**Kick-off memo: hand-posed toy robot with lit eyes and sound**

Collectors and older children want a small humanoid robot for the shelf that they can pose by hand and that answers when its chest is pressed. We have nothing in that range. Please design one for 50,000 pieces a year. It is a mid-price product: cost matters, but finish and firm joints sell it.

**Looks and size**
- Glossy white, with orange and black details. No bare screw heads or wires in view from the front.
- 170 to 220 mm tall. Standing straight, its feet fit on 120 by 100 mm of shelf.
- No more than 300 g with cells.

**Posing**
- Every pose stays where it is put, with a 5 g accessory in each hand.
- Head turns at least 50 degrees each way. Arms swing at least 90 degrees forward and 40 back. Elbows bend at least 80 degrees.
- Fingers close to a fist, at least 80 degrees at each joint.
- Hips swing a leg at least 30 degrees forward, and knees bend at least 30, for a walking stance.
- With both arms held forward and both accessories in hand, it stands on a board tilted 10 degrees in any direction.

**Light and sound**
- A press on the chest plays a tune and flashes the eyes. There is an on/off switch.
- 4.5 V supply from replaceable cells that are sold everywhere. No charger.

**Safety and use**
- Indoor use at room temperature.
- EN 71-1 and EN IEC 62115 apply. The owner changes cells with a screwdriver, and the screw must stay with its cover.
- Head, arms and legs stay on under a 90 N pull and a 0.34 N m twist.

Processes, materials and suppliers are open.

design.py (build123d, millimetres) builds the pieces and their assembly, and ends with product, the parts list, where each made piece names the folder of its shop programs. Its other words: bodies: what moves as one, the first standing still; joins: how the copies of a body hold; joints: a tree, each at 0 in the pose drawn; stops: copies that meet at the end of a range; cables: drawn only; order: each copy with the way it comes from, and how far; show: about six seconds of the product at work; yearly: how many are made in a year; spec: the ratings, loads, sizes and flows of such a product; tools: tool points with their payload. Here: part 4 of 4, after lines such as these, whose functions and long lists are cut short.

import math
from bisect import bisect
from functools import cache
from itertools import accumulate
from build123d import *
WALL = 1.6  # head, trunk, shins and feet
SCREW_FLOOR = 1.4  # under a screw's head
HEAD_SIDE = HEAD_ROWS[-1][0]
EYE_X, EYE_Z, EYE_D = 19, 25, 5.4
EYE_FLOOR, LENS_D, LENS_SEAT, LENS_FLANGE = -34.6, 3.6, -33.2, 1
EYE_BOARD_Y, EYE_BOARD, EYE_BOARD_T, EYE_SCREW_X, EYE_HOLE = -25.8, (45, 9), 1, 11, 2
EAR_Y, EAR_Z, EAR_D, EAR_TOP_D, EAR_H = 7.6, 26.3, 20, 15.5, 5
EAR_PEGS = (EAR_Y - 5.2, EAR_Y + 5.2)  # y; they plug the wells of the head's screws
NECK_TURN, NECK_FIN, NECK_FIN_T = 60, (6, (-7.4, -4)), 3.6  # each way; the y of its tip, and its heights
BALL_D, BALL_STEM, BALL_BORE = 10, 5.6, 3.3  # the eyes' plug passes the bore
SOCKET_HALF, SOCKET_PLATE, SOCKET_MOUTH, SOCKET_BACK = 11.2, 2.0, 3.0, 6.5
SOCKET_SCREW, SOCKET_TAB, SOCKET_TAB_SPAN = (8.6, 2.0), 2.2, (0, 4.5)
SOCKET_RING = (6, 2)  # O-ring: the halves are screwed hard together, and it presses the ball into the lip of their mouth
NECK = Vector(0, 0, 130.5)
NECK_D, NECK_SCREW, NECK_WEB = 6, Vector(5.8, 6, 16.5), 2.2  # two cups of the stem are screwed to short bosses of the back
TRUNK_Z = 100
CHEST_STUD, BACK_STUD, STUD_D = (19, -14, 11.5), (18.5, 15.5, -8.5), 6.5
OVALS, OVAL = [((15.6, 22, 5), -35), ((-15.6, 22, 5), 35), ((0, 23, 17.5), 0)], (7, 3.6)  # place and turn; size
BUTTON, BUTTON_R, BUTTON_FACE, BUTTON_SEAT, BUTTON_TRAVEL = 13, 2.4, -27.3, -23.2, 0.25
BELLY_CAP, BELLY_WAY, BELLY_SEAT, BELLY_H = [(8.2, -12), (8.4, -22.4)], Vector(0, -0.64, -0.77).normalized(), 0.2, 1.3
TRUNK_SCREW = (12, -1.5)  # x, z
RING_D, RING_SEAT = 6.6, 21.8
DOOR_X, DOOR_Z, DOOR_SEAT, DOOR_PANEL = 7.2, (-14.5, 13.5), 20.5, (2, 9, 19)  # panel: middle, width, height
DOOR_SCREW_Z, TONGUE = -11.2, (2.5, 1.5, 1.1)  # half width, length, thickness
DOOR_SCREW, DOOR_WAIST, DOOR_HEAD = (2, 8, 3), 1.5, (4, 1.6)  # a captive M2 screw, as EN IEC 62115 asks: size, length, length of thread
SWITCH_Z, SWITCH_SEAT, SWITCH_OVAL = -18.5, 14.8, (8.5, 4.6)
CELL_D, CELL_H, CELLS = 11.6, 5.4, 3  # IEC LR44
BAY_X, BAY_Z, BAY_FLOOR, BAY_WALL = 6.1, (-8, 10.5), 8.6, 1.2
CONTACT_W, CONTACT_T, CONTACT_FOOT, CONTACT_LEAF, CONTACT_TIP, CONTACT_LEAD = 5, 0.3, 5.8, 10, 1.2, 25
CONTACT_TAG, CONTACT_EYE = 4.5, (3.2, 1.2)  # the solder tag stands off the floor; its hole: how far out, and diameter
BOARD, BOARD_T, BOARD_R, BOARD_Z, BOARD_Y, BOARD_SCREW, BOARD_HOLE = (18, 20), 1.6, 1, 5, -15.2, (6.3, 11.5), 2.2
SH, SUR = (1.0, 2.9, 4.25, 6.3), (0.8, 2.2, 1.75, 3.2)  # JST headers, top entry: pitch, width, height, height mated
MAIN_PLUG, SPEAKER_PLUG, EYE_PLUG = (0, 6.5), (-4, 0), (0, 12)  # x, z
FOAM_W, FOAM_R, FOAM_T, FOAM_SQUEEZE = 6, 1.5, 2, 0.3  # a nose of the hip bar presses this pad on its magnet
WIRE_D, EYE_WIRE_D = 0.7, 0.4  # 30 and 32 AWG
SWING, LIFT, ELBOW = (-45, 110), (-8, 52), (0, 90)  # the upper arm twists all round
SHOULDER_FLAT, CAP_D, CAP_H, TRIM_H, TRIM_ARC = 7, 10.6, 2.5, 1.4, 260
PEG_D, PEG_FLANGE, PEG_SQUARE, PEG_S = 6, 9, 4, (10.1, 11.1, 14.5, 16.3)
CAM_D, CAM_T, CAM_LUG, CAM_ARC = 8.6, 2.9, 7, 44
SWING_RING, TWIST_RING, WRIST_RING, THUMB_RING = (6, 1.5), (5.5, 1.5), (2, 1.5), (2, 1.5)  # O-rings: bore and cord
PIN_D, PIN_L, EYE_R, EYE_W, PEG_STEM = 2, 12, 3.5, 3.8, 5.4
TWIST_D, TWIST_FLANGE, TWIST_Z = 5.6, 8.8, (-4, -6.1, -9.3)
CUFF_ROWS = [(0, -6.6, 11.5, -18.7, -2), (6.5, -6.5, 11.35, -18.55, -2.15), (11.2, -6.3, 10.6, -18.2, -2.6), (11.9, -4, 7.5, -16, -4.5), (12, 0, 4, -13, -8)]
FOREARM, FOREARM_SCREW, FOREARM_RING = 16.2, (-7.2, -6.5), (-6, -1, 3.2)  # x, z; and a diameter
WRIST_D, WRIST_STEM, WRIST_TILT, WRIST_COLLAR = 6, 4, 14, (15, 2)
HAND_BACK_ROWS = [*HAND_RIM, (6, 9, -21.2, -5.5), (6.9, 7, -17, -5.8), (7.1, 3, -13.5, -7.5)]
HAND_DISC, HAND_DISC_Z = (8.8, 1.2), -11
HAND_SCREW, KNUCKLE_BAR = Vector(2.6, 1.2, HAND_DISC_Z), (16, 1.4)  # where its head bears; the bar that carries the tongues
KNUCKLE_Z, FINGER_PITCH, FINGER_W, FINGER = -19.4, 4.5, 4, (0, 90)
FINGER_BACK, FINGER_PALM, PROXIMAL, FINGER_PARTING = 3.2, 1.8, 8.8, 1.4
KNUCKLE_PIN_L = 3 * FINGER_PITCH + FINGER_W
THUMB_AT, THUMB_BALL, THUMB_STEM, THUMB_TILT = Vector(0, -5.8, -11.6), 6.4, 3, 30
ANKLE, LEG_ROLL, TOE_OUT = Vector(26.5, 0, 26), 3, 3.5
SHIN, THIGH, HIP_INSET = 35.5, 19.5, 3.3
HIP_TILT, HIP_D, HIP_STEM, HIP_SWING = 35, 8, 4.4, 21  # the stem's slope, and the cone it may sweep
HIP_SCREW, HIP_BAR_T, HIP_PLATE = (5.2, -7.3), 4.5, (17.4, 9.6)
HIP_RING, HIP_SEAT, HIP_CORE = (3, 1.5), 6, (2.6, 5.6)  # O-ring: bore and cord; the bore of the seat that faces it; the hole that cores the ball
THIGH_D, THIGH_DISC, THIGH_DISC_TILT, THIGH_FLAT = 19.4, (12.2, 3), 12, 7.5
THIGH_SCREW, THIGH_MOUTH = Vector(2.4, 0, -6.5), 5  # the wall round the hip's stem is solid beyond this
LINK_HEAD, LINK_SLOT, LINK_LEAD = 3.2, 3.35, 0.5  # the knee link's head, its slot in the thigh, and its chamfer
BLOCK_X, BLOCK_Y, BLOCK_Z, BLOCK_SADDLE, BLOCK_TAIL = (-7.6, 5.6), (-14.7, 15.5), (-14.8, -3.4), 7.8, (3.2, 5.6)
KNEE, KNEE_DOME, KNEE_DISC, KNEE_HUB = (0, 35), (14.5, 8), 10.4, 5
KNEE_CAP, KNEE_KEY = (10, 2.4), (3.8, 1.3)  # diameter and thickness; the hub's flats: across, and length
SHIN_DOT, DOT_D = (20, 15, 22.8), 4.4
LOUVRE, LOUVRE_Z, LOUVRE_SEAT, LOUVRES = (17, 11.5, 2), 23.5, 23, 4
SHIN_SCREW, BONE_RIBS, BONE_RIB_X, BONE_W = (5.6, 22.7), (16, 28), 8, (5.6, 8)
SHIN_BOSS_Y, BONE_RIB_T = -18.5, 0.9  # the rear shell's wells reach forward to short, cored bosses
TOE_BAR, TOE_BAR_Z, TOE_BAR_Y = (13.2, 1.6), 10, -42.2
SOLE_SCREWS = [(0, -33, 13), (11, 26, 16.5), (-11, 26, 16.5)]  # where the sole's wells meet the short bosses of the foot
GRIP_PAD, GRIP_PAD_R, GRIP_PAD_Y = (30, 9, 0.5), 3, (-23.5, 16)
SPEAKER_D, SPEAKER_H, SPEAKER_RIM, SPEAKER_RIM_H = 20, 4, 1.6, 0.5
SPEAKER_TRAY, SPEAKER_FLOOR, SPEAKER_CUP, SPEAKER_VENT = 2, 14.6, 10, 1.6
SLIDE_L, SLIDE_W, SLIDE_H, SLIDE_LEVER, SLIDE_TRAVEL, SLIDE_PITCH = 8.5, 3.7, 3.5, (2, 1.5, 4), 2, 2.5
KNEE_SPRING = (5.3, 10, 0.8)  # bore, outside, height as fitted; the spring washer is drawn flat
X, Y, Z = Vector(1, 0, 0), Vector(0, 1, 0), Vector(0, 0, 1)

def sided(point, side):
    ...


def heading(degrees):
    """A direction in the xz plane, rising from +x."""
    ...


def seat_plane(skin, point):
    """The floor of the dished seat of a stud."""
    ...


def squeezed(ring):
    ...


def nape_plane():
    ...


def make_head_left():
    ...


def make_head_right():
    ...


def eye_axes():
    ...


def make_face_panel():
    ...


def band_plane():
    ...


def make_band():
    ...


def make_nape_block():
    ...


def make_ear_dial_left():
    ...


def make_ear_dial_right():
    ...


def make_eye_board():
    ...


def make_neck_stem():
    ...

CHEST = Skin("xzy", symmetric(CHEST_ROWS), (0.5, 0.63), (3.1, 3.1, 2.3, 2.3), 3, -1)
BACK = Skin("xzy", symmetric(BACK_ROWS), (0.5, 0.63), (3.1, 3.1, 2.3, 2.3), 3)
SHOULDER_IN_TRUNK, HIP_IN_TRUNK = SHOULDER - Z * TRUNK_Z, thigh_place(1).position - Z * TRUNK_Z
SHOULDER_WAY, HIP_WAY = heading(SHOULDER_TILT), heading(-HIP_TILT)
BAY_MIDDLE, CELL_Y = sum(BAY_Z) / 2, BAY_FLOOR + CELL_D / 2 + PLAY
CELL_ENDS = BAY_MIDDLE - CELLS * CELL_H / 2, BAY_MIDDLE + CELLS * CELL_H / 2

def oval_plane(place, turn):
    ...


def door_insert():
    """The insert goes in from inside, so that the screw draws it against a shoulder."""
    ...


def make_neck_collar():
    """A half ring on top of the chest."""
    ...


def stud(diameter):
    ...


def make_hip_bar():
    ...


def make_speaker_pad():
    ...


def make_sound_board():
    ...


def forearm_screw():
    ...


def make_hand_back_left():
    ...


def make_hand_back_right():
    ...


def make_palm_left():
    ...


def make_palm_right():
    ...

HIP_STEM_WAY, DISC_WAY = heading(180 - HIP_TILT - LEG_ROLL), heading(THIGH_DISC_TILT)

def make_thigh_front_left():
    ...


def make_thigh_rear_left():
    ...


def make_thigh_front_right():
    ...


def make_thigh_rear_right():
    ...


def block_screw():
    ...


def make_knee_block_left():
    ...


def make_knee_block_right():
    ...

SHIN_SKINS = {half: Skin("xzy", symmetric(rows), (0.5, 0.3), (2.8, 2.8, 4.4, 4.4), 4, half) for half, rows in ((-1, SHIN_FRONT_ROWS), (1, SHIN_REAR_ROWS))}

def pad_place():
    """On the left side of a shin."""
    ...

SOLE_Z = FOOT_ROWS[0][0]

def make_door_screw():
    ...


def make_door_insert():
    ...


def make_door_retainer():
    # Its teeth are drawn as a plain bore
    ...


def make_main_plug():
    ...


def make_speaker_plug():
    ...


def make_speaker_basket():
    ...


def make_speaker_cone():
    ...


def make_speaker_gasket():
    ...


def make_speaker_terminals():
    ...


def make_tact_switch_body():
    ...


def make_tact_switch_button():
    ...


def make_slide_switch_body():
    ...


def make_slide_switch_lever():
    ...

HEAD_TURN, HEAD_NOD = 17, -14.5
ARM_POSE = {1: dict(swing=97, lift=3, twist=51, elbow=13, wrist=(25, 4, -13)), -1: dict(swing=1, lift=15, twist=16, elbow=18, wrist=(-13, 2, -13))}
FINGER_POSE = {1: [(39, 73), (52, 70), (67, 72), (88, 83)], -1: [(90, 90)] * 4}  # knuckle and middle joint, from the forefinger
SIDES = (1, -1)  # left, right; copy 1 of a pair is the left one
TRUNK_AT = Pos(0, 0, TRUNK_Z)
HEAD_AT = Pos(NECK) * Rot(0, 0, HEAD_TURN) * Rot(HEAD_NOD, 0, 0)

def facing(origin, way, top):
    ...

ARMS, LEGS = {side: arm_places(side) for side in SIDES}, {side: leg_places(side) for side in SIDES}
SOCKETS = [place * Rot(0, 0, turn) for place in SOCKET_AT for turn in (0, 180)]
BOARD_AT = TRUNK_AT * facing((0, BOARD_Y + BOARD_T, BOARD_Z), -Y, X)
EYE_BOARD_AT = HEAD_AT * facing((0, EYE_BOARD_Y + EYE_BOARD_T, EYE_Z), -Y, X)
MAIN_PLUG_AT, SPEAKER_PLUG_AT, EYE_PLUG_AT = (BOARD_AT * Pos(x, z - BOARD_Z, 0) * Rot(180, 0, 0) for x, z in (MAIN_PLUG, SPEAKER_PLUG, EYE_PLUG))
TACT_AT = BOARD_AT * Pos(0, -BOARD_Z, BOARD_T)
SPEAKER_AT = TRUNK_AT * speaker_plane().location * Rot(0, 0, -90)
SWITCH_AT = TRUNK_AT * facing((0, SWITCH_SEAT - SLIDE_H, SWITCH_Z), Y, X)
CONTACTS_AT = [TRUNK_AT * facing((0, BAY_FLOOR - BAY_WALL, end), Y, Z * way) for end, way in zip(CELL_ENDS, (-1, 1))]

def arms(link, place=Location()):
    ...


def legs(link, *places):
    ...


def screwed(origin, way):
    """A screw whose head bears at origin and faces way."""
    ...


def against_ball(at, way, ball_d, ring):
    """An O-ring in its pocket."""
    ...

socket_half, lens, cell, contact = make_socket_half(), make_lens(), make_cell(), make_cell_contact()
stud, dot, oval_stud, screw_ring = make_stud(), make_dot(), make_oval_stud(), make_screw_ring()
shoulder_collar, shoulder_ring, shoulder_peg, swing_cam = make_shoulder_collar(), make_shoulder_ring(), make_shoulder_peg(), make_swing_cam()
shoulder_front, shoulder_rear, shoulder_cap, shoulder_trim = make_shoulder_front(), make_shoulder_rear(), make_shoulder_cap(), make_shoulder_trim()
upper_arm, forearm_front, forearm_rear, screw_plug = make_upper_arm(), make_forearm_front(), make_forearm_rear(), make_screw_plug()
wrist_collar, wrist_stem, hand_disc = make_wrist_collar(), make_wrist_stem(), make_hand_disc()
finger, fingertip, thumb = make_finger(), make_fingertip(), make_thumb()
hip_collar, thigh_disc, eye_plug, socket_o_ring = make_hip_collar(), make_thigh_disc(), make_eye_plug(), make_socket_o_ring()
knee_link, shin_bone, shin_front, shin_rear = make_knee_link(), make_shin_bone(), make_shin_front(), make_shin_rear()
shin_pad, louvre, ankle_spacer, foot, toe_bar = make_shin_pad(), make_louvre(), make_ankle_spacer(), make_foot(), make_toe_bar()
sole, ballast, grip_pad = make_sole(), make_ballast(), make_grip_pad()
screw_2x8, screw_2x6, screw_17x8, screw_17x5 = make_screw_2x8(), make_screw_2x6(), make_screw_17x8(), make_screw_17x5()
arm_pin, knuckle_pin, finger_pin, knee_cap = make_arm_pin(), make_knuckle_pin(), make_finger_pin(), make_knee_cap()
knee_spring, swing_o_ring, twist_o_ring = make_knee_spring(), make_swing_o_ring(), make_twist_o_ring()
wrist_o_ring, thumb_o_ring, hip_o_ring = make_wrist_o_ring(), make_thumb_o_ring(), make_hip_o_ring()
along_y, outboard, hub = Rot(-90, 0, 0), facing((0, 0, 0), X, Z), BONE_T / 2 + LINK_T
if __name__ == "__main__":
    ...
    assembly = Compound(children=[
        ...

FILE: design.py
        *[TRUNK_AT * seat_plane(skin, sided(at, side)).location * stud for skin, at in ((CHEST, CHEST_STUD), (BACK, BACK_STUD)) for side in SIDES],  # Stud
        *[TRUNK_AT * oval_plane(*oval).location * oval_stud for oval in OVALS],  # Oval stud
        *[TRUNK_AT * facing((side * TRUNK_SCREW[0], RING_SEAT, TRUNK_SCREW[1]), Y, X) * screw_ring for side in SIDES],  # Screw ring
        *[TRUNK_AT * screwed((side * TRUNK_SCREW[0], BOARD_Y + BOARD_T + SCREW_FLOOR, TRUNK_SCREW[1]), Y) * screw_2x8 for side in SIDES],  # Trunk screw
        TRUNK_AT * screwed((0, DOOR_SEAT + SCREW_FLOOR, DOOR_SCREW_Z), Y) * make_door_screw(),  # Door screw-1
        TRUNK_AT * screwed((0, DOOR_SEAT, DOOR_SCREW_Z), -Y) * make_door_retainer(),  # Door retainer-1
        TRUNK_AT * screwed(door_insert(), -Y) * make_door_insert(),  # Door insert-1
        BOARD_AT * make_sound_board(),  # Sound board-1
        *[TRUNK_AT * screwed((side * BOARD_SCREW[0], BOARD_Y + BOARD_T, BOARD_SCREW[1]), Y) * screw_2x6 for side in SIDES],  # Board screw
        MAIN_PLUG_AT * make_main_plug(),  # Main plug-1
        SPEAKER_PLUG_AT * make_speaker_plug(),  # Speaker plug-1
        TACT_AT * make_tact_switch_body(),  # Tact switch-1
        TACT_AT * make_tact_switch_button(),  # Tact switch button-1
        SPEAKER_AT * make_speaker_basket(),  # Speaker-1
        SPEAKER_AT * make_speaker_cone(),  # Speaker cone-1
        SPEAKER_AT * make_speaker_gasket(),  # Speaker gasket-1
        SPEAKER_AT * make_speaker_terminals(),  # Speaker terminals-1
        SPEAKER_AT * Pos(0, 0, -SPEAKER_H - FOAM_T) * make_speaker_pad(),  # Speaker pad-1
        SWITCH_AT * make_slide_switch_body(),  # Slide switch-1
        SWITCH_AT * make_slide_switch_lever(),  # Slide switch lever-1
        *[place * contact for place in CONTACTS_AT],  # Cell contact
        *[TRUNK_AT * Pos(0, CELL_Y, CELL_ENDS[0] + k * CELL_H) * cell for k in range(CELLS)],  # Cell
        TRUNK_AT * make_hip_bar(),  # Hip bar-1
        *[TRUNK_AT * screwed((side * HIP_SCREW[0], -HIP_BAR_T / 2, HIP_SCREW[1]), -Y) * screw_2x8 for side in SIDES],  # Hip screw
        *[TRUNK_AT * facing(sided(HIP_IN_TRUNK, side), sided(HIP_WAY, side), Y) * hip_collar for side in SIDES],  # Hip collar
        TRUNK_AT * make_neck_collar(),  # Neck collar-1
        Pos(NECK) * make_neck_stem(),  # Neck stem-1
        *[TRUNK_AT * screwed(sided(NECK_SCREW, side) - Y * SCREW_FLOOR, -Y) * screw_2x8 for side in SIDES],  # Neck screw
        *[place * socket_half for place in SOCKETS],  # Socket half
        HEAD_AT * against_ball((0, 0, 0), Z, BALL_D, SOCKET_RING) * socket_o_ring,  # Neck O-ring-1
        *[place * socket_o_ring for place in legs("socket", against_ball((0, 0, 0), Z, BALL_D, SOCKET_RING))],  # Ankle O-ring
        *[place * screwed((SOCKET_PLATE, *SOCKET_SCREW), X) * screw_2x8 for place in SOCKETS],  # Socket screw
        HEAD_AT * make_head_left(),  # Head left-1
        HEAD_AT * make_head_right(),  # Head right-1
        *[HEAD_AT * screwed((SCREW_FLOOR, y, EAR_Z), X) * screw_2x8 for y in EAR_PEGS],  # Head screw
        HEAD_AT * make_face_panel(),  # Face panel-1
        *[HEAD_AT * facing(eye + Y * LENS_SEAT, -Y, X) * lens for eye in eye_axes()],  # Lens
        EYE_BOARD_AT * make_eye_board(),  # Eye board-1
        *[place * eye_plug for place in (EYE_BOARD_AT * Rot(180, 0, 0), EYE_PLUG_AT)],  # Eye plug
        *[HEAD_AT * screwed((side * EYE_SCREW_X, EYE_BOARD_Y + EYE_BOARD_T, EYE_Z), Y) * screw_17x5 for side in SIDES],  # Eye screw
        HEAD_AT * band_plane().location * make_band(),  # Band-1
        HEAD_AT * nape_plane().location * make_nape_block(),  # Nape block-1
        HEAD_AT * facing((HEAD_SIDE, EAR_Y, EAR_Z), X, Y) * make_ear_dial_left(),  # Ear dial left-1
        HEAD_AT * facing((-HEAD_SIDE, EAR_Y, EAR_Z), -X, -Y) * make_ear_dial_right(),  # Ear dial right-1
        *[ARMS[side]["collar"] * Rot(-side * sum(SWING) / 2, 0, 0) * outboard * shoulder_collar for side in SIDES],  # Shoulder collar
        *[place * shoulder_ring for place in arms("collar", outboard)],  # Shoulder ring
        *[place * shoulder_peg for place in arms("peg")],  # Shoulder peg
        *[place * swing_cam for place in arms("peg", facing((-PEG_S[2], 0, 0), X, Z))],  # Swing cam
        *[place * swing_o_ring for place in arms("peg", facing((squeezed(SWING_RING) / 2 - PEG_S[2], 0, 0), X, Z))],  # Swing O-ring
        *[place * screw_2x6 for place in arms("peg", screwed((-PEG_S[2] - CAM_T, 0, 0), -X))],  # Cam screw
        *[place * shoulder_front for place in arms("shoulder")],  # Shoulder front
        *[place * shoulder_rear for place in arms("shoulder")],  # Shoulder rear
        *[place * arm_pin for place in arms("shoulder", Pos(0, -PIN_L / 2, 0) * along_y)],  # Shoulder pin
        *[place * shoulder_cap for place in arms("shoulder", Pos(SHOULDER_FLAT, 0, 0) * outboard)],  # Shoulder cap
        *[place * shoulder_trim for place in arms("shoulder", Pos(SHOULDER_FLAT, 0, 0) * outboard)],  # Shoulder trim
        *[place * upper_arm for place in arms("upper arm")],  # Upper arm
        *[place * twist_o_ring for place in arms("upper arm", Pos(0, 0, TWIST_Z[1] - squeezed(TWIST_RING) / 2))],  # Twist O-ring
        *[place * forearm_front for place in arms("forearm")],  # Forearm front
        *[place * forearm_rear for place in arms("forearm")],  # Forearm rear
        *[place * arm_pin for place in arms("forearm", Pos(0, -PIN_L / 2, 0) * along_y)],  # Elbow pin
        *[place * screw_17x5 for place in arms("forearm", screwed(forearm_screw() - Y * SCREW_FLOOR, -Y))],  # Forearm screw
        *[place * screw_plug for place in arms("forearm", Pos(forearm_screw() - Y * 9.9) * along_y)],  # Screw plug
        *[place * wrist_collar for place in arms("forearm", Pos(0, 0, CUFF_ROWS[0][3]) * Rot(180, 0, 0))],  # Wrist collar
        *[place * wrist_stem for place in arms("hand")],  # Wrist stem
        *[place * wrist_o_ring for place in arms("forearm", against_ball(Z * -FOREARM, Z, WRIST_D, WRIST_RING))],  # Wrist O-ring
        ARMS[1]["hand"] * make_palm_left(),  # Palm left-1
        ARMS[-1]["hand"] * make_palm_right(),  # Palm right-1
        ARMS[1]["hand"] * make_hand_back_left(),  # Hand back left-1
        ARMS[-1]["hand"] * make_hand_back_right(),  # Hand back right-1
        *[ARMS[side]["hand"] * screwed((HAND_SCREW.X, side * HAND_SCREW.Y, HAND_SCREW.Z), X) * screw_17x5 for side in SIDES],  # Hand screw
        *[ARMS[side]["hand"] * facing((HAND_BACK_ROWS[-1][0] - 0.5, 0, HAND_DISC_Z), X, Z * side) * hand_disc for side in SIDES],  # Hand disc
        *[place * knuckle_pin for place in arms("hand", Pos(0, -KNUCKLE_PIN_L / 2, KNUCKLE_Z) * along_y)],  # Knuckle pin
        *[place * thumb for place in arms("thumb")],  # Thumb
        *[ARMS[side]["hand"] * against_ball((0, side * THUMB_AT.Y, THUMB_AT.Z), Y * side, THUMB_BALL, THUMB_RING) * thumb_o_ring for side in SIDES],  # Thumb O-ring
        *[place * finger for side in SIDES for place in ARMS[side]["fingers"]],  # Finger
        *[place * Pos(0, -FINGER_W / 2, -PROXIMAL) * along_y * finger_pin for side in SIDES for place in ARMS[side]["fingers"]],  # Finger pin
        *[place * fingertip for side in SIDES for place in ARMS[side]["tips"]],  # Fingertip
        LEGS[1]["thigh"] * make_thigh_front_left(),  # Thigh front left-1
        LEGS[1]["thigh"] * make_thigh_rear_left(),  # Thigh rear left-1
        LEGS[-1]["thigh"] * make_thigh_front_right(),  # Thigh front right-1
        LEGS[-1]["thigh"] * make_thigh_rear_right(),  # Thigh rear right-1
        *[place * hip_o_ring for place in legs("thigh", against_ball((0, 0, 0), Y, HIP_D, HIP_RING))],  # Hip O-ring
        *[LEGS[side]["thigh"] * facing(sided(DISC_WAY, side) * THIGH_FLAT, sided(DISC_WAY, side), sided(heading(THIGH_DISC_TILT + 90), side)) * thigh_disc for side in SIDES],  # Thigh disc
        *[LEGS[side]["thigh"] * screwed(sided(THIGH_SCREW, side) + Y * (LINK_SLOT / 2 + SCREW_FLOOR), Y) * screw_17x8 for side in SIDES],  # Thigh screw
        LEGS[1]["block"] * make_knee_block_left(),  # Knee block left-1
        LEGS[-1]["block"] * make_knee_block_right(),  # Knee block right-1
        *[LEGS[side]["block"] * Pos(sided(block_screw(), side) + Y * (BLOCK_Y[1] - 2.1)) * along_y * screw_plug for side in SIDES],  # Thigh plug
        *[place * knee_link for place in legs("knee")],  # Knee link
        *[place * knee_spring for place in legs("knee", screwed((-hub, 0, 0), -X))],  # Knee spring
        *[place * knee_cap for place in legs("knee", facing((-hub - KNEE_SPRING[2], 0, 0), -X, Z))],  # Knee cap
        *[place * screw_2x6 for place in legs("knee", screwed((-hub - KNEE_SPRING[2] - KNEE_CAP[1], 0, 0), -X))],  # Knee screw
        *[place * shin_bone for place in legs("bone")],  # Shin bone
        *[place * shin_front for place in legs("shin")],  # Shin front
        *[place * shin_rear for place in legs("shin")],  # Shin rear
        *[place * screw_2x8 for place in legs("shin", *(screwed((side * SHIN_SCREW[0], SHIN_BOSS_Y + SCREW_FLOOR, SHIN_SCREW[1]), Y) for side in SIDES))],  # Shin screw
        *[place * louvre for place in legs("shin", facing((0, LOUVRE_SEAT, LOUVRE_Z), Y, -X))],  # Louvre
        *[place * shin_pad for place in legs("shin", pad_place(), Rot(0, 0, 180) * pad_place())],  # Shin pad
        *[place * dot for place in legs("shin", *(seat_plane(SHIN_SKINS[1], sided(SHIN_DOT, side)).location for side in SIDES))],  # Dot
        *[place * ankle_spacer for place in legs("foot", Pos(0, 0, ANKLE.Z))],  # Ankle spacer
        *[place * foot for place in legs("foot")],  # Foot
        *[place * toe_bar for place in legs("foot", facing((0, TOE_BAR_Y + 2, TOE_BAR_Z), -Y, X))],  # Toe bar
        *[place * sole for place in legs("foot")],  # Sole
        *[place * ballast for place in legs("foot", Pos(0, 0, SOLE_Z + WALL))],  # Ballast
        *[place * screw_2x8 for place in legs("foot", *(screwed((x, y, z - SCREW_FLOOR), -Z) for x, y, z in SOLE_SCREWS))],  # Sole screw
        *[place * grip_pad for place in legs("foot", *(Pos(0, y, 0) for y in GRIP_PAD_Y))],  # Grip pad
    ])


# ================================================================ the product
WHITE, ORANGE, DARK = "white plastic", "#f29a14 plastic", "#2a2a2c plastic"
POM = "acetal (POM)"
TACT, SLIDE = "tactile switch 6 x 6 x 7, surface mount, 1.6 N", "slide switch SPDT, 8.5 x 3.7, 2 mm travel, lever 4"
SPRUNG = {"material": "spring steel", "finish": "stainless steel", "flexible": True}
SPEAKER = "small loudspeaker 20 x 4, 32 ohm, 0.25 W"


def made(material, finish, *names):
    return {name: {"folder": name.lower().replace(" ", "_"), "material": material, "finish": finish} for name in names}


def bought(what, *names, **more):
    return {name: {"bought": what, **more} for name in names}


PIECES = {
    "Back": {"folder": "back", "material": "ABS", "finish": WHITE, "set": True},
    **made("ABS", WHITE, "Chest", "Battery door", "Belly cap", "Chest button", "Hip collar", "Head left", "Head right", "Face panel",
           "Shoulder collar", "Shoulder front", "Shoulder rear", "Shoulder cap", "Forearm front", "Forearm rear", "Screw plug",
           "Palm left", "Palm right", "Hand back left", "Hand back right",
           "Thigh front left", "Thigh rear left", "Thigh front right", "Thigh rear right", "Thigh disc", "Knee block left", "Knee block right",
           "Socket half", "Shin front", "Shin rear", "Louvre", "Shin pad", "Foot", "Sole"),
    **made("ABS", ORANGE, "Neck collar", "Stud", "Oval stud", "Screw ring", "Nape block", "Ear dial left", "Ear dial right", "Shoulder ring", "Shoulder trim",
           "Wrist collar", "Hand disc", "Dot", "Ankle spacer", "Toe bar"),
    "Thigh plug": {"folder": "screw_plug", "material": "ABS", "finish": ORANGE},
    **made("ABS", DARK, "Band"),
    **made("PC", "clear", "Lens"),
    **made("PC", ORANGE, "Chest lamp"),
    **made(POM, WHITE, "Neck stem", "Shoulder peg", "Swing cam", "Upper arm", "Thumb", "Finger", "Fingertip"),
    **made("PA6-GF30", WHITE, "Hip bar", "Knee link", "Knee cap", "Shin bone", "Wrist stem"),
    **made("steel DC01", "zinc steel", "Ballast"),
    **made("rubber EPDM", "grey rubber", "Grip pad"),
    **made("foam", "black foam", "Speaker pad"),
    **made("FR4", "green plastic", "Sound board", "Eye board"),
    "Cell contact": {"folder": "cell_contact", "material": "phosphor bronze", "finish": "nickel", "flexible": True},
    **bought("TAPPING 2x8", "Trunk screw", "Socket screw", "Head screw", "Shin screw", "Sole screw", "Hip screw", "Neck screw"),
    **bought("TAPPING 2x6", "Cam screw", "Knee screw", "Board screw"),
    **bought("TAPPING 1.7x8", "Thigh screw"),
    **bought("TAPPING 1.7x5", "Eye screw", "Forearm screw", "Hand screw"),
    **bought("captive pan head screw M2 x 8, cross recess, shank waisted to 1.5", "Door screw", material="steel", finish="zinc steel", grams=0.25,
             threads=[{"male": True, "d": DOOR_SCREW[0], "pitch": 0.4, "from": [0, 0, DOOR_SCREW[2] - DOOR_SCREW[1]], "to": [0, 0, -DOOR_SCREW[1]]}]),
    **bought("push-on retaining washer for a captive M2 screw, 1.6 x 4 x 0.2", "Door retainer", grams=0.016, **SPRUNG),
    **bought("INSERT M2x3", "Door insert"),
    **bought("slotted spring pin ISO 13337 2 x 12, light duty", "Shoulder pin", "Elbow pin", grams=0.1, **SPRUNG),
    **bought("knurled hinge pin 1 x 17.5, polished", "Knuckle pin", material="stainless steel", finish="stainless steel", grams=0.11),
    **bought("knurled hinge pin 1 x 4, polished", "Finger pin", material="stainless steel", finish="stainless steel", grams=0.025),
    **bought("curved spring washer, form A, 5.3 x 10 x 0.5, free height 1.3, about 110 N", "Knee spring", grams=0.22, **SPRUNG),  # DIN 137 A
    # NBR with silicone grease: 90 Shore at hips and ankles, elsewhere 70 Shore
    **{f"{joint} O-ring": {"bought": "ORING {:g}x{:g}".format(*ring)} for joint, ring in
       (("Neck", SOCKET_RING), ("Ankle", SOCKET_RING), ("Hip", HIP_RING), ("Swing", SWING_RING), ("Twist", TWIST_RING), ("Wrist", WRIST_RING), ("Thumb", THUMB_RING))},
    **bought("alkaline button cell LR44, 1.5 V", "Cell", material="steel", finish="nickel", grams=1.9),
    **bought("JST SH header with plug, 3 ways, 1 A", "Main plug", material="PA6", finish="#e8e2cf plastic", grams=0.09),
    **bought("JST SH header with plug, 2 ways, 1 A", "Speaker plug", material="PA6", finish="#e8e2cf plastic", grams=0.07),
    **bought("JST SUR header with plug, 2 ways, 0.5 A", "Eye plug", material="PA6", finish="#e8e2cf plastic", grams=0.025),
    **bought(TACT, "Tact switch", material="PA6", finish="black plastic", grams=0.25),
    **bought(TACT, "Tact switch button", material="POM", finish="grey plastic", grams=0.06),
    **bought(SLIDE, "Slide switch", material="steel", finish="zinc steel", grams=0.24),
    **bought(SLIDE, "Slide switch lever", material="POM", finish="black plastic", grams=0.04),
    **bought(SPEAKER, "Speaker", material="steel", finish="zinc steel", grams=2.4),
    **bought(SPEAKER, "Speaker cone", material="polyester film", finish="black plastic", grams=0.08, flexible=True),
    **bought(SPEAKER, "Speaker gasket", material="grey board", finish="grey plastic", grams=0.04),
    **bought(SPEAKER, "Speaker terminals", material="epoxy board with solder pads", finish="green plastic", grams=0.01),
}

# What the joints hold in mN m, against the most that weight and payload ask of them when the robot stands:
#   neck 45 against 12, ankle 140 against 17: the squeeze of the O-ring sets both, and the screws are simply tight
#   hip 125 against 25 in pitch and 90 against 18 in spread, half of it on the hard seat; knee 200 against 17
#   swing 45 and lift 40 against 6, twist 35 and elbow 40 against 3, wrist 11 against 1.3, thumb 15 and fingers 14 to 20 against 0.5
NECK_RANGE, HEAD_LEVEL = ([-3.5, 12.5], [-22.5, 5], [-NECK_TURN - HEAD_TURN, NECK_TURN - HEAD_TURN]), {"neck.tilt": 4, "neck.lean": -14}
WRIST_RANGE = {1: ([-22.5, 3], [-20.5, 5], [-180, 180]), -1: ([-13.5, 14], [-26, 0.5], [-180, 180])}
HAND_STRAIGHT = {1: {"left wrist.tilt": -8.5, "left wrist.lean": -10.5}, -1: {"right wrist.tilt": -3, "right wrist.lean": -13}}
THUMB_RANGE = ([-THUMB_TILT, THUMB_TILT], [-THUMB_TILT, THUMB_TILT], [-180, 180])
HIP_RANGE = {1: ([-35, 35], [-15, HIP_SWING], [-27, 27]), -1: ([-35, 35], [-HIP_SWING, 15], [-27, 27])}
ANKLE_RANGE = {1: ([-8, 8], [-2.5, 9], [-27, 33]), -1: ([-8, 8], [-9, 2.5], [-33, 27])}  # the shin's lower edge ends all three
ARM_CLEAR = {1: {"left swing": -30, "left lift": 25}, -1: {"right lift": 30}}  # away from the face, and from the leg
SOCKET_PARTS = ("Socket half", "Socket screw")
bodies, joins, joints, stops = {"trunk": ["Back-1"]}, [], [], []


def xyz(v):
    return [round(c, 4) for c in v]


def spot(place, point=(0, 0, 0)):
    return xyz((place * Pos(point)).position)


def way(place, direction):
    return xyz((place * Pos(direction)).position - place.position)


def copies(k, *names):
    return [f"{name}-{k}" for name in names]


def run(name, count, k=1):
    """The copies of a piece that the k-th limb has count of."""
    return [f"{name}-{(k - 1) * count + j}" for j in range(1, count + 1)]


def join(how, base, *others):
    joins.extend([other, base, how] for other in others)


def hinge(name, on, place, axis, travel, pose, holds_by, ends, **more):
    """A friction hinge that moves the body of the same name; travel and pose count from the limb held straight. With no travel it turns all round."""
    travel = [end - pose for end in travel]
    joints.append({"name": name, "type": "hinge", "on": on, "moves": name, "at": spot(place), "axis": way(place, axis), "holds_by": holds_by, **({"range": travel} if travel else {}), **more})
    stops.extend({"joint": name, "at": at, "between": pair} for at, pair in zip(travel, ends))


def ball_joint(name, on, place, axis, travel, holds_by, **more):
    joints.append({"name": name, "type": "ball", "on": on, "moves": name, "at": spot(place), "axis": way(place, axis),
                   "range": dict(zip(("tilt", "lean", "turn"), travel)), "holds_by": holds_by, **more})


def put(what, place=None, direction=None, travel=20, **more):
    """One step of the assembly: what comes from that direction of a frame."""
    step = {"put": [what] if isinstance(what, str) else what}
    return {**step, "from": way(place, direction), "travel": travel, **more} if place else step


def group(name, *steps):
    return {"group": name, "steps": list(steps)}


def close_socket(k, ring, rise=0):
    """The O-ring is laid on the ball, two halves go round both from so many degrees above, and two screws draw them together."""
    places = SOCKETS[2 * k - 2:2 * k]
    return [put(ring, places[0], Z, 8), *(put(copy, place, side, 14) for name, side in zip(SOCKET_PARTS, (heading(rise), X)) for copy, place in zip(run(name, 2, k), places))]


def build_hand(side, k, hand):
    at, name = ARMS[side], f"{hand} wrist"
    palm, back = f"Palm {hand}-1", f"Hand back {hand}-1"
    stem, screw, disc, thumb, brake, collar, pin = copies(k, "Wrist stem", "Hand screw", "Hand disc", "Thumb", "Thumb O-ring", "Wrist collar", "Knuckle pin")
    bodies[name], bodies[f"{hand} thumb"] = [palm, back, stem, screw, disc, brake, pin], [thumb]
    join("glue", back, palm, disc)
    join("press", palm, pin)
    ball_joint(name, f"{hand} elbow", at["hand"], -Z, WRIST_RANGE[side], [f"Wrist O-ring-{k}", stem], after={**ARM_CLEAR[side], **HAND_STRAIGHT[side]})
    ball_joint(f"{hand} thumb", name, at["thumb"], -Y, THUMB_RANGE, [brake, thumb], after={**ARM_CLEAR[side], **HAND_STRAIGHT[side], f"{hand} finger 1": -FINGER_POSE[side][0][0]})
    steps = [put(palm), *(put(copy, at["hand"], X) for copy in (stem, brake, thumb, back, screw, disc))]
    for j, (finger, tip, link) in enumerate(zip(*(run(piece, 4, k) for piece in ("Finger", "Fingertip", "Finger pin")))):
        root, middle = f"{hand} finger {j + 1}", f"{hand} fingertip {j + 1}"
        bodies[root], bodies[middle] = [finger, link], [tip]
        join("press", finger, link)
        hinge(root, name, at["fingers"][j], Y, FINGER, FINGER_POSE[side][j][0], [pin, finger], ([finger, back], [finger, palm]))
        hinge(middle, root, at["tips"][j], Y, FINGER, FINGER_POSE[side][j][1], [link, tip], [[tip, finger]] * 2, after=ARM_CLEAR[side])
        steps += [group(root, put(finger), put(tip, at["tips"][j], -Z, 10), put(link, at["hand"], Y, 8)), put(f"@{root}", at["hand"], -Z)]
    return group(f"{hand} hand", *steps, put(pin, at["hand"], Y, 22), put(collar, at["forearm"], Z, 10))


def build_arm(side, k, hand):
    at, pose = ARMS[side], ARM_POSE[side]
    swing, lift, twist, elbow = (f"{hand} {axis}" for axis in ("swing", "lift", "twist", "elbow"))
    collar, ring = copies(k, "Shoulder collar", "Shoulder ring")
    peg, swing_brake, cam, cam_screw = bodies[swing] = copies(k, "Shoulder peg", "Swing O-ring", "Swing cam", "Cam screw")
    front, rear, pin, cap, trim = bodies[lift] = copies(k, "Shoulder front", "Shoulder rear", "Shoulder pin", "Shoulder cap", "Shoulder trim")
    upper, twist_brake = bodies[twist] = copies(k, "Upper arm", "Twist O-ring")
    bodies[elbow] = copies(k, "Forearm front", "Forearm rear", "Elbow pin", "Forearm screw", "Screw plug", "Wrist collar", "Wrist O-ring")
    lid, shell, elbow_pin, screw, stopper, cuff, wrist_brake = bodies[elbow]
    join("glue", collar, ring, "Back-1")  # the flange carries the arm; cement in the back alone takes up its play
    join("glue", rear, front, cap, trim)
    join("press", pin, rear, front)
    join("press", elbow_pin, shell, lid)
    join("glue", cuff, shell, lid)
    join("glue", lid, stopper)
    hinge(swing, "trunk", at["collar"], X * -side, SWING, pose["swing"], [swing_brake, collar], [[cam, collar]] * 2)
    hinge(lift, swing, at["peg"], -Y, LIFT, pose["lift"], [pin, peg], [[rear, peg]] * 2, after={swing: 50 - pose["swing"]})
    hinge(twist, lift, at["shoulder"], Z * side, (), pose["twist"], [twist_brake, front], (), after=ARM_CLEAR[side])
    hinge(elbow, twist, at["forearm"], Y, ELBOW, pose["elbow"], [elbow_pin, upper], [[shell, upper]] * 2, after=ARM_CLEAR[side])
    return [group(f"{hand} arm", put(rear), group(twist, put(upper), put(twist_brake, at["upper arm"], -Z, 26)),
                  *(put(copy, at["shoulder"], -Y) for copy in (pin, peg, f"@{twist}", front)), put(cap, at["shoulder"], X), put(trim, at["shoulder"], X),
                  *(put(copy, at["peg"], -X) for copy in (ring, collar, swing_brake, cam, cam_screw)),
                  put(shell, at["forearm"], Y), put(elbow_pin, at["forearm"], -Y), put(wrist_brake, at["forearm"], -Y),
                  build_hand(side, k, hand), put(f"@{hand} hand", at["forearm"], -Y, 30), *(put(copy, at["forearm"], -Y) for copy in (lid, screw, stopper))),
            put(f"@{hand} arm", TRUNK_AT, -Y, 30)]


def build_leg(side, k, hand):
    """The steps that close the thigh round the hip ball, and those that build the leg and push it up into the thigh."""
    at, (hip, knee, ankle) = LEGS[side], (f"{hand} {axis}" for axis in ("hip", "knee", "ankle"))
    other = "right" if side > 0 else "left"
    front, rear, cover = (f"{piece} {hand}-1" for piece in ("Thigh front", "Thigh rear", "Knee block"))
    disc, screw, stopper, link, brake, ankle_brake = copies(k, "Thigh disc", "Thigh screw", "Thigh plug", "Knee link", "Hip O-ring", "Ankle O-ring")
    bone, spring, cap, knee_screw, shin, calf, vent = copies(k, "Shin bone", "Knee spring", "Knee cap", "Knee screw", "Shin front", "Shin rear", "Louvre")
    spacer, dome, bar, sole, weight = copies(k, "Ankle spacer", "Foot", "Toe bar", "Sole", "Ballast")
    pads, dots, shin_screws, grips, sole_screws = (run(piece, count, k) for piece, count in (("Shin pad", 2), ("Dot", 2), ("Shin screw", 2), ("Grip pad", 2), ("Sole screw", 3)))
    bodies[hip] = [front, rear, cover, disc, screw, stopper, link, brake]
    bodies[knee] = [bone, spring, cap, knee_screw, shin, calf, vent, *pads, *dots, *shin_screws]
    bodies[ankle] = [spacer, dome, bar, sole, weight, ankle_brake, *grips, *sole_screws, *(copy for name in SOCKET_PARTS for copy in run(name, 2, k + 1))]
    join("glue", "Back-1", f"Hip collar-{k}")  # to the back alone, so that the chest still lifts off
    join("weld", front, rear)  # ultrasonic
    join("glue", front, disc, cover)
    join("glue", cover, stopper)
    join("glue", calf, vent, *pads, *dots)
    join("glue", dome, spacer, bar)
    join("glue", sole, *grips, *run("Socket half", 2, k + 1))
    ball_joint(hip, "trunk", at["thigh"], -Z, HIP_RANGE[side], [brake, "Hip bar-1"], lifted=True, after={**ARM_CLEAR[-1], f"{other} hip.lean": -15 * side})
    hinge(knee, hip, at["shin"] * Pos(0, 0, SHIN), X, KNEE, 0, [spring, link], ([link, shin], [link, calf]), lifted=True)
    ball_joint(ankle, knee, at["shin"], -Z, ANKLE_RANGE[side], [ankle_brake, bone], lifted=True,
               after={**ARM_CLEAR[-1], f"{hip}.lean": 12 * side, f"{ankle}.lean": LEG_ROLL * side})
    aside = {f"Hip collar-{k}": xyz(sided(HIP_WAY, side) * -4.4)}
    thigh = [put(f"Hip collar-{k}", TRUNK_AT, sided(HIP_WAY, side)), group(rear, put(rear), put(brake, at["thigh"], -Y, 8)),
             put(f"@{rear}", at["thigh"], Y, aside=aside), put(front, at["thigh"], -Y, aside=aside), put(disc, at["thigh"], sided(DISC_WAY, side))]
    leg = group(f"{hand} leg", put(bone), *close_socket(k + 1, ankle_brake),
                group(f"{hand} dome", put(dome), put(spacer, at["foot"], Z), put(bar, at["foot"], -Y)), put(f"@{hand} dome", at["shin"], heading(90 + 4 * side), 75),  # aslant, to pass the hub
                group(f"{hand} sole", put(sole), put(weight, at["foot"], Z, 30)), put(f"@{hand} sole", at["foot"], -Z, 30),
                put(sole_screws, at["foot"], -Z, 25), put(grips, at["foot"], -Z, 5), *(put(copy, at["bone"], -X, 12) for copy in (link, spring, cap, knee_screw)),
                put(calf, at["shin"], Y, 45), put(shin, at["shin"], -Y, 35), put(shin_screws, at["shin"], Y, 52), put(vent, at["shin"], Y),
                *(put(pad, at["shin"], X * s, 8) for pad, s in zip(pads, SIDES)),
                *(put(dot, at["shin"] * seat_plane(SHIN_SKINS[1], sided(SHIN_DOT, s)).location, Z, 5) for dot, s in zip(dots, SIDES)),
                put(cover, at["shin"], Z))
    return thigh, [leg, put(f"@{hand} leg", at["shin"], -Z), put(screw, at["shin"], Y, 25), put(stopper, at["shin"], Y, 6)]


def build_trunk(thighs):
    """The steps that fit out the back, and those that close the chest over it."""
    bodies["button"], bodies["switch"] = ["Chest button-1", "Tact switch button-1"], ["Slide switch lever-1"]
    # The chest button can also lift BUTTON_FLOAT off the switch's own button; here they move as one
    joints.append({"name": "button", "type": "slide", "on": "trunk", "moves": "button", "at": spot(TACT_AT), "axis": xyz(Y), "range": [0, BUTTON_TRAVEL]})
    stops.append({"joint": "button", "at": BUTTON_TRAVEL, "between": ["Tact switch button-1", "Tact switch-1"]})
    joints.append({"name": "switch", "type": "slide", "on": "trunk", "moves": "switch", "at": spot(SWITCH_AT), "axis": xyz(X), "range": [0, SLIDE_TRAVEL]})
    join("glue", "Chest-1", "Belly cap-1", "Neck collar-1", "Chest lamp-1", "Speaker gasket-1", *run("Stud", 2))
    joins.extend(["Back-1", contact, "stake"] for contact in run("Cell contact", 2))
    join("glue", "Back-1", "Slide switch-1", *run("Stud", 2, 2), *run("Oval stud", 3), *run("Screw ring", 2))
    join("glue", "Speaker-1", "Speaker pad-1")
    join("press", "Back-1", "Door insert-1")
    plugs = ["Main plug-1", "Speaker plug-1", "Eye plug-2"]
    join("solder", "Sound board-1", "Tact switch-1", *plugs)
    studs = [seat_plane(skin, sided(at, side)) for skin, at in ((CHEST, CHEST_STUD), (BACK, BACK_STUD)) for side in SIDES] + [oval_plane(*oval) for oval in OVALS]
    put_studs = [put(copy, plane.location, Z, 5) for copy, plane in zip(run("Stud", 4) + run("Oval stud", 3), studs)]
    door_turn = {"at": spot(TRUNK_AT, BACK.hit(Vector(0, 1, DOOR_Z[1]), Y)), "axis": xyz(X), "angle": 12}
    back = [put("Back-1"), *put_studs[2:], put("Door insert-1", TRUNK_AT, -Y), put(run("Cell contact", 2), TRUNK_AT, -Y), put(["Slide switch-1", "Slide switch lever-1"], TRUNK_AT, -Y),
            group("hips", put("Hip bar-1"), *thighs), put("@hips", TRUNK_AT, -Y, 30), put(run("Hip screw", 2), TRUNK_AT, -Y),
            put("Neck stem-1", TRUNK_AT, -Y), put(run("Neck screw", 2), TRUNK_AT, -Y)]
    shut = [group("chest", put("Chest-1"), *put_studs[:2], put("Chest lamp-1", TRUNK_AT, -Y, 6), put("Belly cap-1", TRUNK_AT, BELLY_WAY, 6),
                  put("Neck collar-1", TRUNK_AT, Z, 6), put("Chest button-1", TRUNK_AT, Y, 30),
                  group("board", put("Sound board-1"), put(["Tact switch-1", "Tact switch button-1"], TRUNK_AT, -Y), put(plugs, TRUNK_AT, Y)),
                  put("@board", TRUNK_AT, Y, 30), put(run("Board screw", 2), TRUNK_AT, Y),
                  put(copies(1, "Speaker", "Speaker cone", "Speaker gasket", "Speaker terminals"), TRUNK_AT, Y), put("Speaker pad-1", TRUNK_AT, -BELLY_WAY, 8)),
            {**put("@chest"), "path": [[0, -15, 0], [-6, -25, 0]]},
            put(run("Trunk screw", 2), TRUNK_AT, Y, 48), put(run("Screw ring", 2), TRUNK_AT, Y, 8),
            *(put(cell, TRUNK_AT, Y) for cell in run("Cell", CELLS)),
            put("Door retainer-1", TRUNK_AT, Y, 8), {**put("Battery door-1"), "turn": door_turn, "path": [[0, 0.5, -2.2], [0, 10, 0]]},
            put("Door screw-1", TRUNK_AT, Y, 12)]  # its thread snaps through the retainer, which from then on keeps it in the door
    return back, shut


def build_head():
    bodies["neck"] = [*copies(1, "Head left", "Head right", "Face panel", "Eye board", "Eye plug", "Band", "Nape block", "Ear dial left", "Ear dial right", "Neck O-ring"),
                      *(copy for name in (*SOCKET_PARTS, "Head screw", "Lens", "Eye screw") for copy in run(name, 2))]
    join("glue", "Face panel-1", *run("Lens", 2))
    join("glue", "Head left-1", "Ear dial left-1", "Band-1", "Nape block-1", "Socket half-1")
    join("glue", "Head right-1", "Ear dial right-1")
    join("solder", "Eye board-1", "Eye plug-1")
    ball_joint("neck", "trunk", HEAD_AT, Z, NECK_RANGE, ["Neck O-ring-1", "Neck stem-1"], after={"left swing": -40, **HEAD_LEVEL})
    return [*close_socket(1, "Neck O-ring-1", rise=10), put("Head left-1", HEAD_AT, X, 45),
            group("face", put("Face panel-1"), put(run("Lens", 2), HEAD_AT, Y), group("eyes", put("Eye board-1"), put("Eye plug-1", HEAD_AT, Y)),
                  put("@eyes", HEAD_AT, Y), put(run("Eye screw", 2), HEAD_AT, Y)),
            *(put(panel, HEAD_AT, -X, 60) for panel in ("@face", "Band-1", "Nape block-1", "Head right-1")),
            put(run("Head screw", 2), HEAD_AT, X, 45), put("Ear dial left-1", HEAD_AT, X, 8), put("Ear dial right-1", HEAD_AT, -X, 8)]


LIMBS = [(1, 1, "left"), (-1, 2, "right")]
(left_thigh, left_leg), (right_thigh, right_leg) = (build_leg(*limb) for limb in LIMBS)
open_trunk, close_trunk = build_trunk(left_thigh + right_thigh)
order = [*open_trunk, *build_head(), *(step for limb in LIMBS for step in build_arm(*limb)), *close_trunk, *left_leg, *right_leg]


def wire(colour, *points, d=WIRE_D):
    """points: (body, its frame, a place, the wire's direction there)"""
    return {"d": d, "finish": f"{colour} plastic", "through": [[body, spot(place, at), way(place, Vector(along).normalized())] for body, place, at, along in points]}


def in_trunk(at, along):
    return "trunk", TRUNK_AT, at, along


def in_head(at, along):
    return "neck", HEAD_AT, at, along


def at_plug(place, series, pitches, along):
    """A lead of a plug on the sound board, so many pitches from its middle."""
    return in_trunk((place[0] + pitches * series[0], BOARD_Y + BOARD_T + series[3], place[1]), along)


def service_loop(centre, start, onward, quarters, rise):
    """Slack, coiled in the trunk: it begins at centre + start, and rises by so much in each quarter turn."""
    spokes = [start, onward * start.length, -start, onward * -start.length]
    return [in_trunk(Vector(centre) + spokes[k % 4] + rise * k, spokes[(k + 1) % 4] + rise * 0.6) for k in range(quarters + 1)]

def eye_wire(colour, side):
    x = side * SUR[0] / 2
    return wire(colour, at_plug(EYE_PLUG, SUR, side / 2, Y), *service_loop((0, -8.3, 14.2), X * (4.1 + x), Y, 8, Z * 0.3), in_trunk((1.5 + x, -4.2, 12.9), (-0.5, 1, -1)),
                in_trunk((x, 0, 14), Z), in_trunk((x, 0, NECK.Z - TRUNK_Z), Z), in_head((x, 0, 8), Z), in_head((x, 4, 15), Z),
                in_head((x, -6, 19), (0, -1, 0.3)), in_head((x, EYE_BOARD_Y + EYE_BOARD_T + SUR[3], EYE_Z), -Y), d=EYE_WIRE_D)


def speaker_wire(side):
    terminal = (TRUNK_AT.inverse() * SPEAKER_AT * Pos(side * SPEAKER_CUP * 0.1, -(SPEAKER_FLOOR + SPEAKER_CUP) / 4, -SPEAKER_TRAY - 1.3)).position
    return wire("yellow", at_plug(SPEAKER_PLUG, SH, side / 2, Y), in_trunk((-6 + side * 0.5, -5, -4), -Z), in_trunk(terminal, BELLY_WAY))


TAGS = [Vector(0, BAY_FLOOR - BAY_WALL - CONTACT_EYE[0], end - way * (CONTACT_FOOT - CONTACT_T / 2)) for end, way in zip(CELL_ENDS, (-1, 1))]
SWITCH_PIN_Y = SWITCH_SEAT - SLIDE_H - 3

# Supply: one rail from three LR44 cells, about 45 mA while a tune plays. Their own 9 ohm or more keep a short under 0.5 A, so there is no fuse.
# Under that load the board has 3.8 V from fresh cells, and 3.0 V from tired ones (1.3 V and 5 ohm each).
# There is no motor, brake or encoder: the joints are set by hand.
# Three leads are soldered and tested on the bench. Each has its own keyed plug, and the two that join chest and back have 60 mm of slack:
#   main plug: plus tag - slide switch - pin 1 (red) - diode D3; minus tag - pin 3 (black)
#   speaker plug: 32 ohm, switched by transistor Q1, pulses of 115 mA at most (yellow)
#   eye plugs: two amber lamps, 5 mA each on fresh cells and 3 mA on tired ones, switched by transistor Q2; the plug passes through the neck (white, blue)
#   chest button and chest lamp: on the sound board
cables = [
    wire("red", in_trunk(TAGS[0], -Z), in_trunk((0, TAGS[0].Y, -15), -Z), in_trunk((0, SWITCH_PIN_Y, SWITCH_Z), Y)),
    wire("red", in_trunk((SLIDE_PITCH, SWITCH_PIN_Y, SWITCH_Z), -Y), in_trunk((2.4, 0.5, -16), (0, -1, 0.6)), in_trunk((2.3, -3.1, -11), Z), in_trunk((2.3, -3.1, -3), Z),
         *service_loop((0, -3.2, 6.3), X * 4.3, Z, 5, Y * -0.25), at_plug(MAIN_PLUG, SH, 1, -Y)),
    wire("black", in_trunk(TAGS[1], Z), *service_loop((0, 2, 6.3), X * -5.5, -Z, 6, Y * -0.65), at_plug(MAIN_PLUG, SH, -1, -Y)),
    speaker_wire(1), speaker_wire(-1), eye_wire("white", 1), eye_wire("blue", -1)]


def fingers(hand, side, root, middle):
    """All fingers of a hand bent to these angles."""
    return {f"{hand} {link} {j}": angle - posed for j, pair in enumerate(FINGER_POSE[side], 1) for link, angle, posed in zip(("finger", "fingertip"), (root, middle), pair)}


poses = [
    (0.3, {"switch": SLIDE_TRAVEL, "button": BUTTON_TRAVEL}),
    (0.7, {"button": 0, **HEAD_LEVEL, **ARM_CLEAR[1], **ARM_CLEAR[-1], **HAND_STRAIGHT[1], **HAND_STRAIGHT[-1]}),
    (0.9, {"neck.turn": -55, "right swing": 85, "right twist": 40, "right elbow": 20, "right wrist.turn": -60, **fingers("right", -1, 5, 10), "right thumb.turn": 30,
           "left swing": -80, "left elbow": 45, "left twist": 10, **fingers("left", 1, 85, 85), "left thumb.turn": -20}),
    (0.5, {"right twist": 110, "right elbow": 40, "right wrist.turn": 40, "left twist": 35, "left wrist.turn": 60}),
    (0.5, {"right lift": 5, "right twist": 40, "right elbow": 5}),
    (0.9, {"neck.turn": 20, "right lift": 30, "left hip.tilt": -30, "left hip.lean": 2, "left knee": 34, "left ankle.tilt": -4, "left ankle.lean": -2}),
    (0.6, {"left hip.tilt": 0, "left hip.lean": 0, "left knee": 0, "left ankle.tilt": 0, "left ankle.lean": 0}),
    (0.8, {"neck.turn": -20, "left swing": -30, "left elbow": 15, "right swing": -20, "right hip.tilt": -30, "right knee": 34, "right ankle.tilt": -4}),
    (0.6, {"neck.turn": 0, "right swing": 0, "right hip.tilt": 0, "right knee": 0, "right ankle.tilt": 0}),
]
show = [{"move": move, "seconds": seconds} for seconds, move in poses]
show.insert(1, {"light": True, "seconds": 0.2})
show.append({"move": {axis: 0 for _, move in poses for axis in move if axis != "switch"}, "seconds": 0.8})

product = {
    "name": "Hand-posed toy robot with light and sound", "yearly": 50000, "pieces": PIECES,
    "bodies": bodies, "joins": joins, "joints": joints, "stops": stops, "cables": cables, "order": order, "show": show,
    "tools": [{"on": f"Palm {hand}-1", "at": spot(ARMS[side]["hand"], (-6, 0, KNUCKLE_Z + 4)), "payload_kg": 0.005} for side, _, hand in LIMBS],
    "spec": {"grams": 245, "volts": 1.5 * CELLS},
}
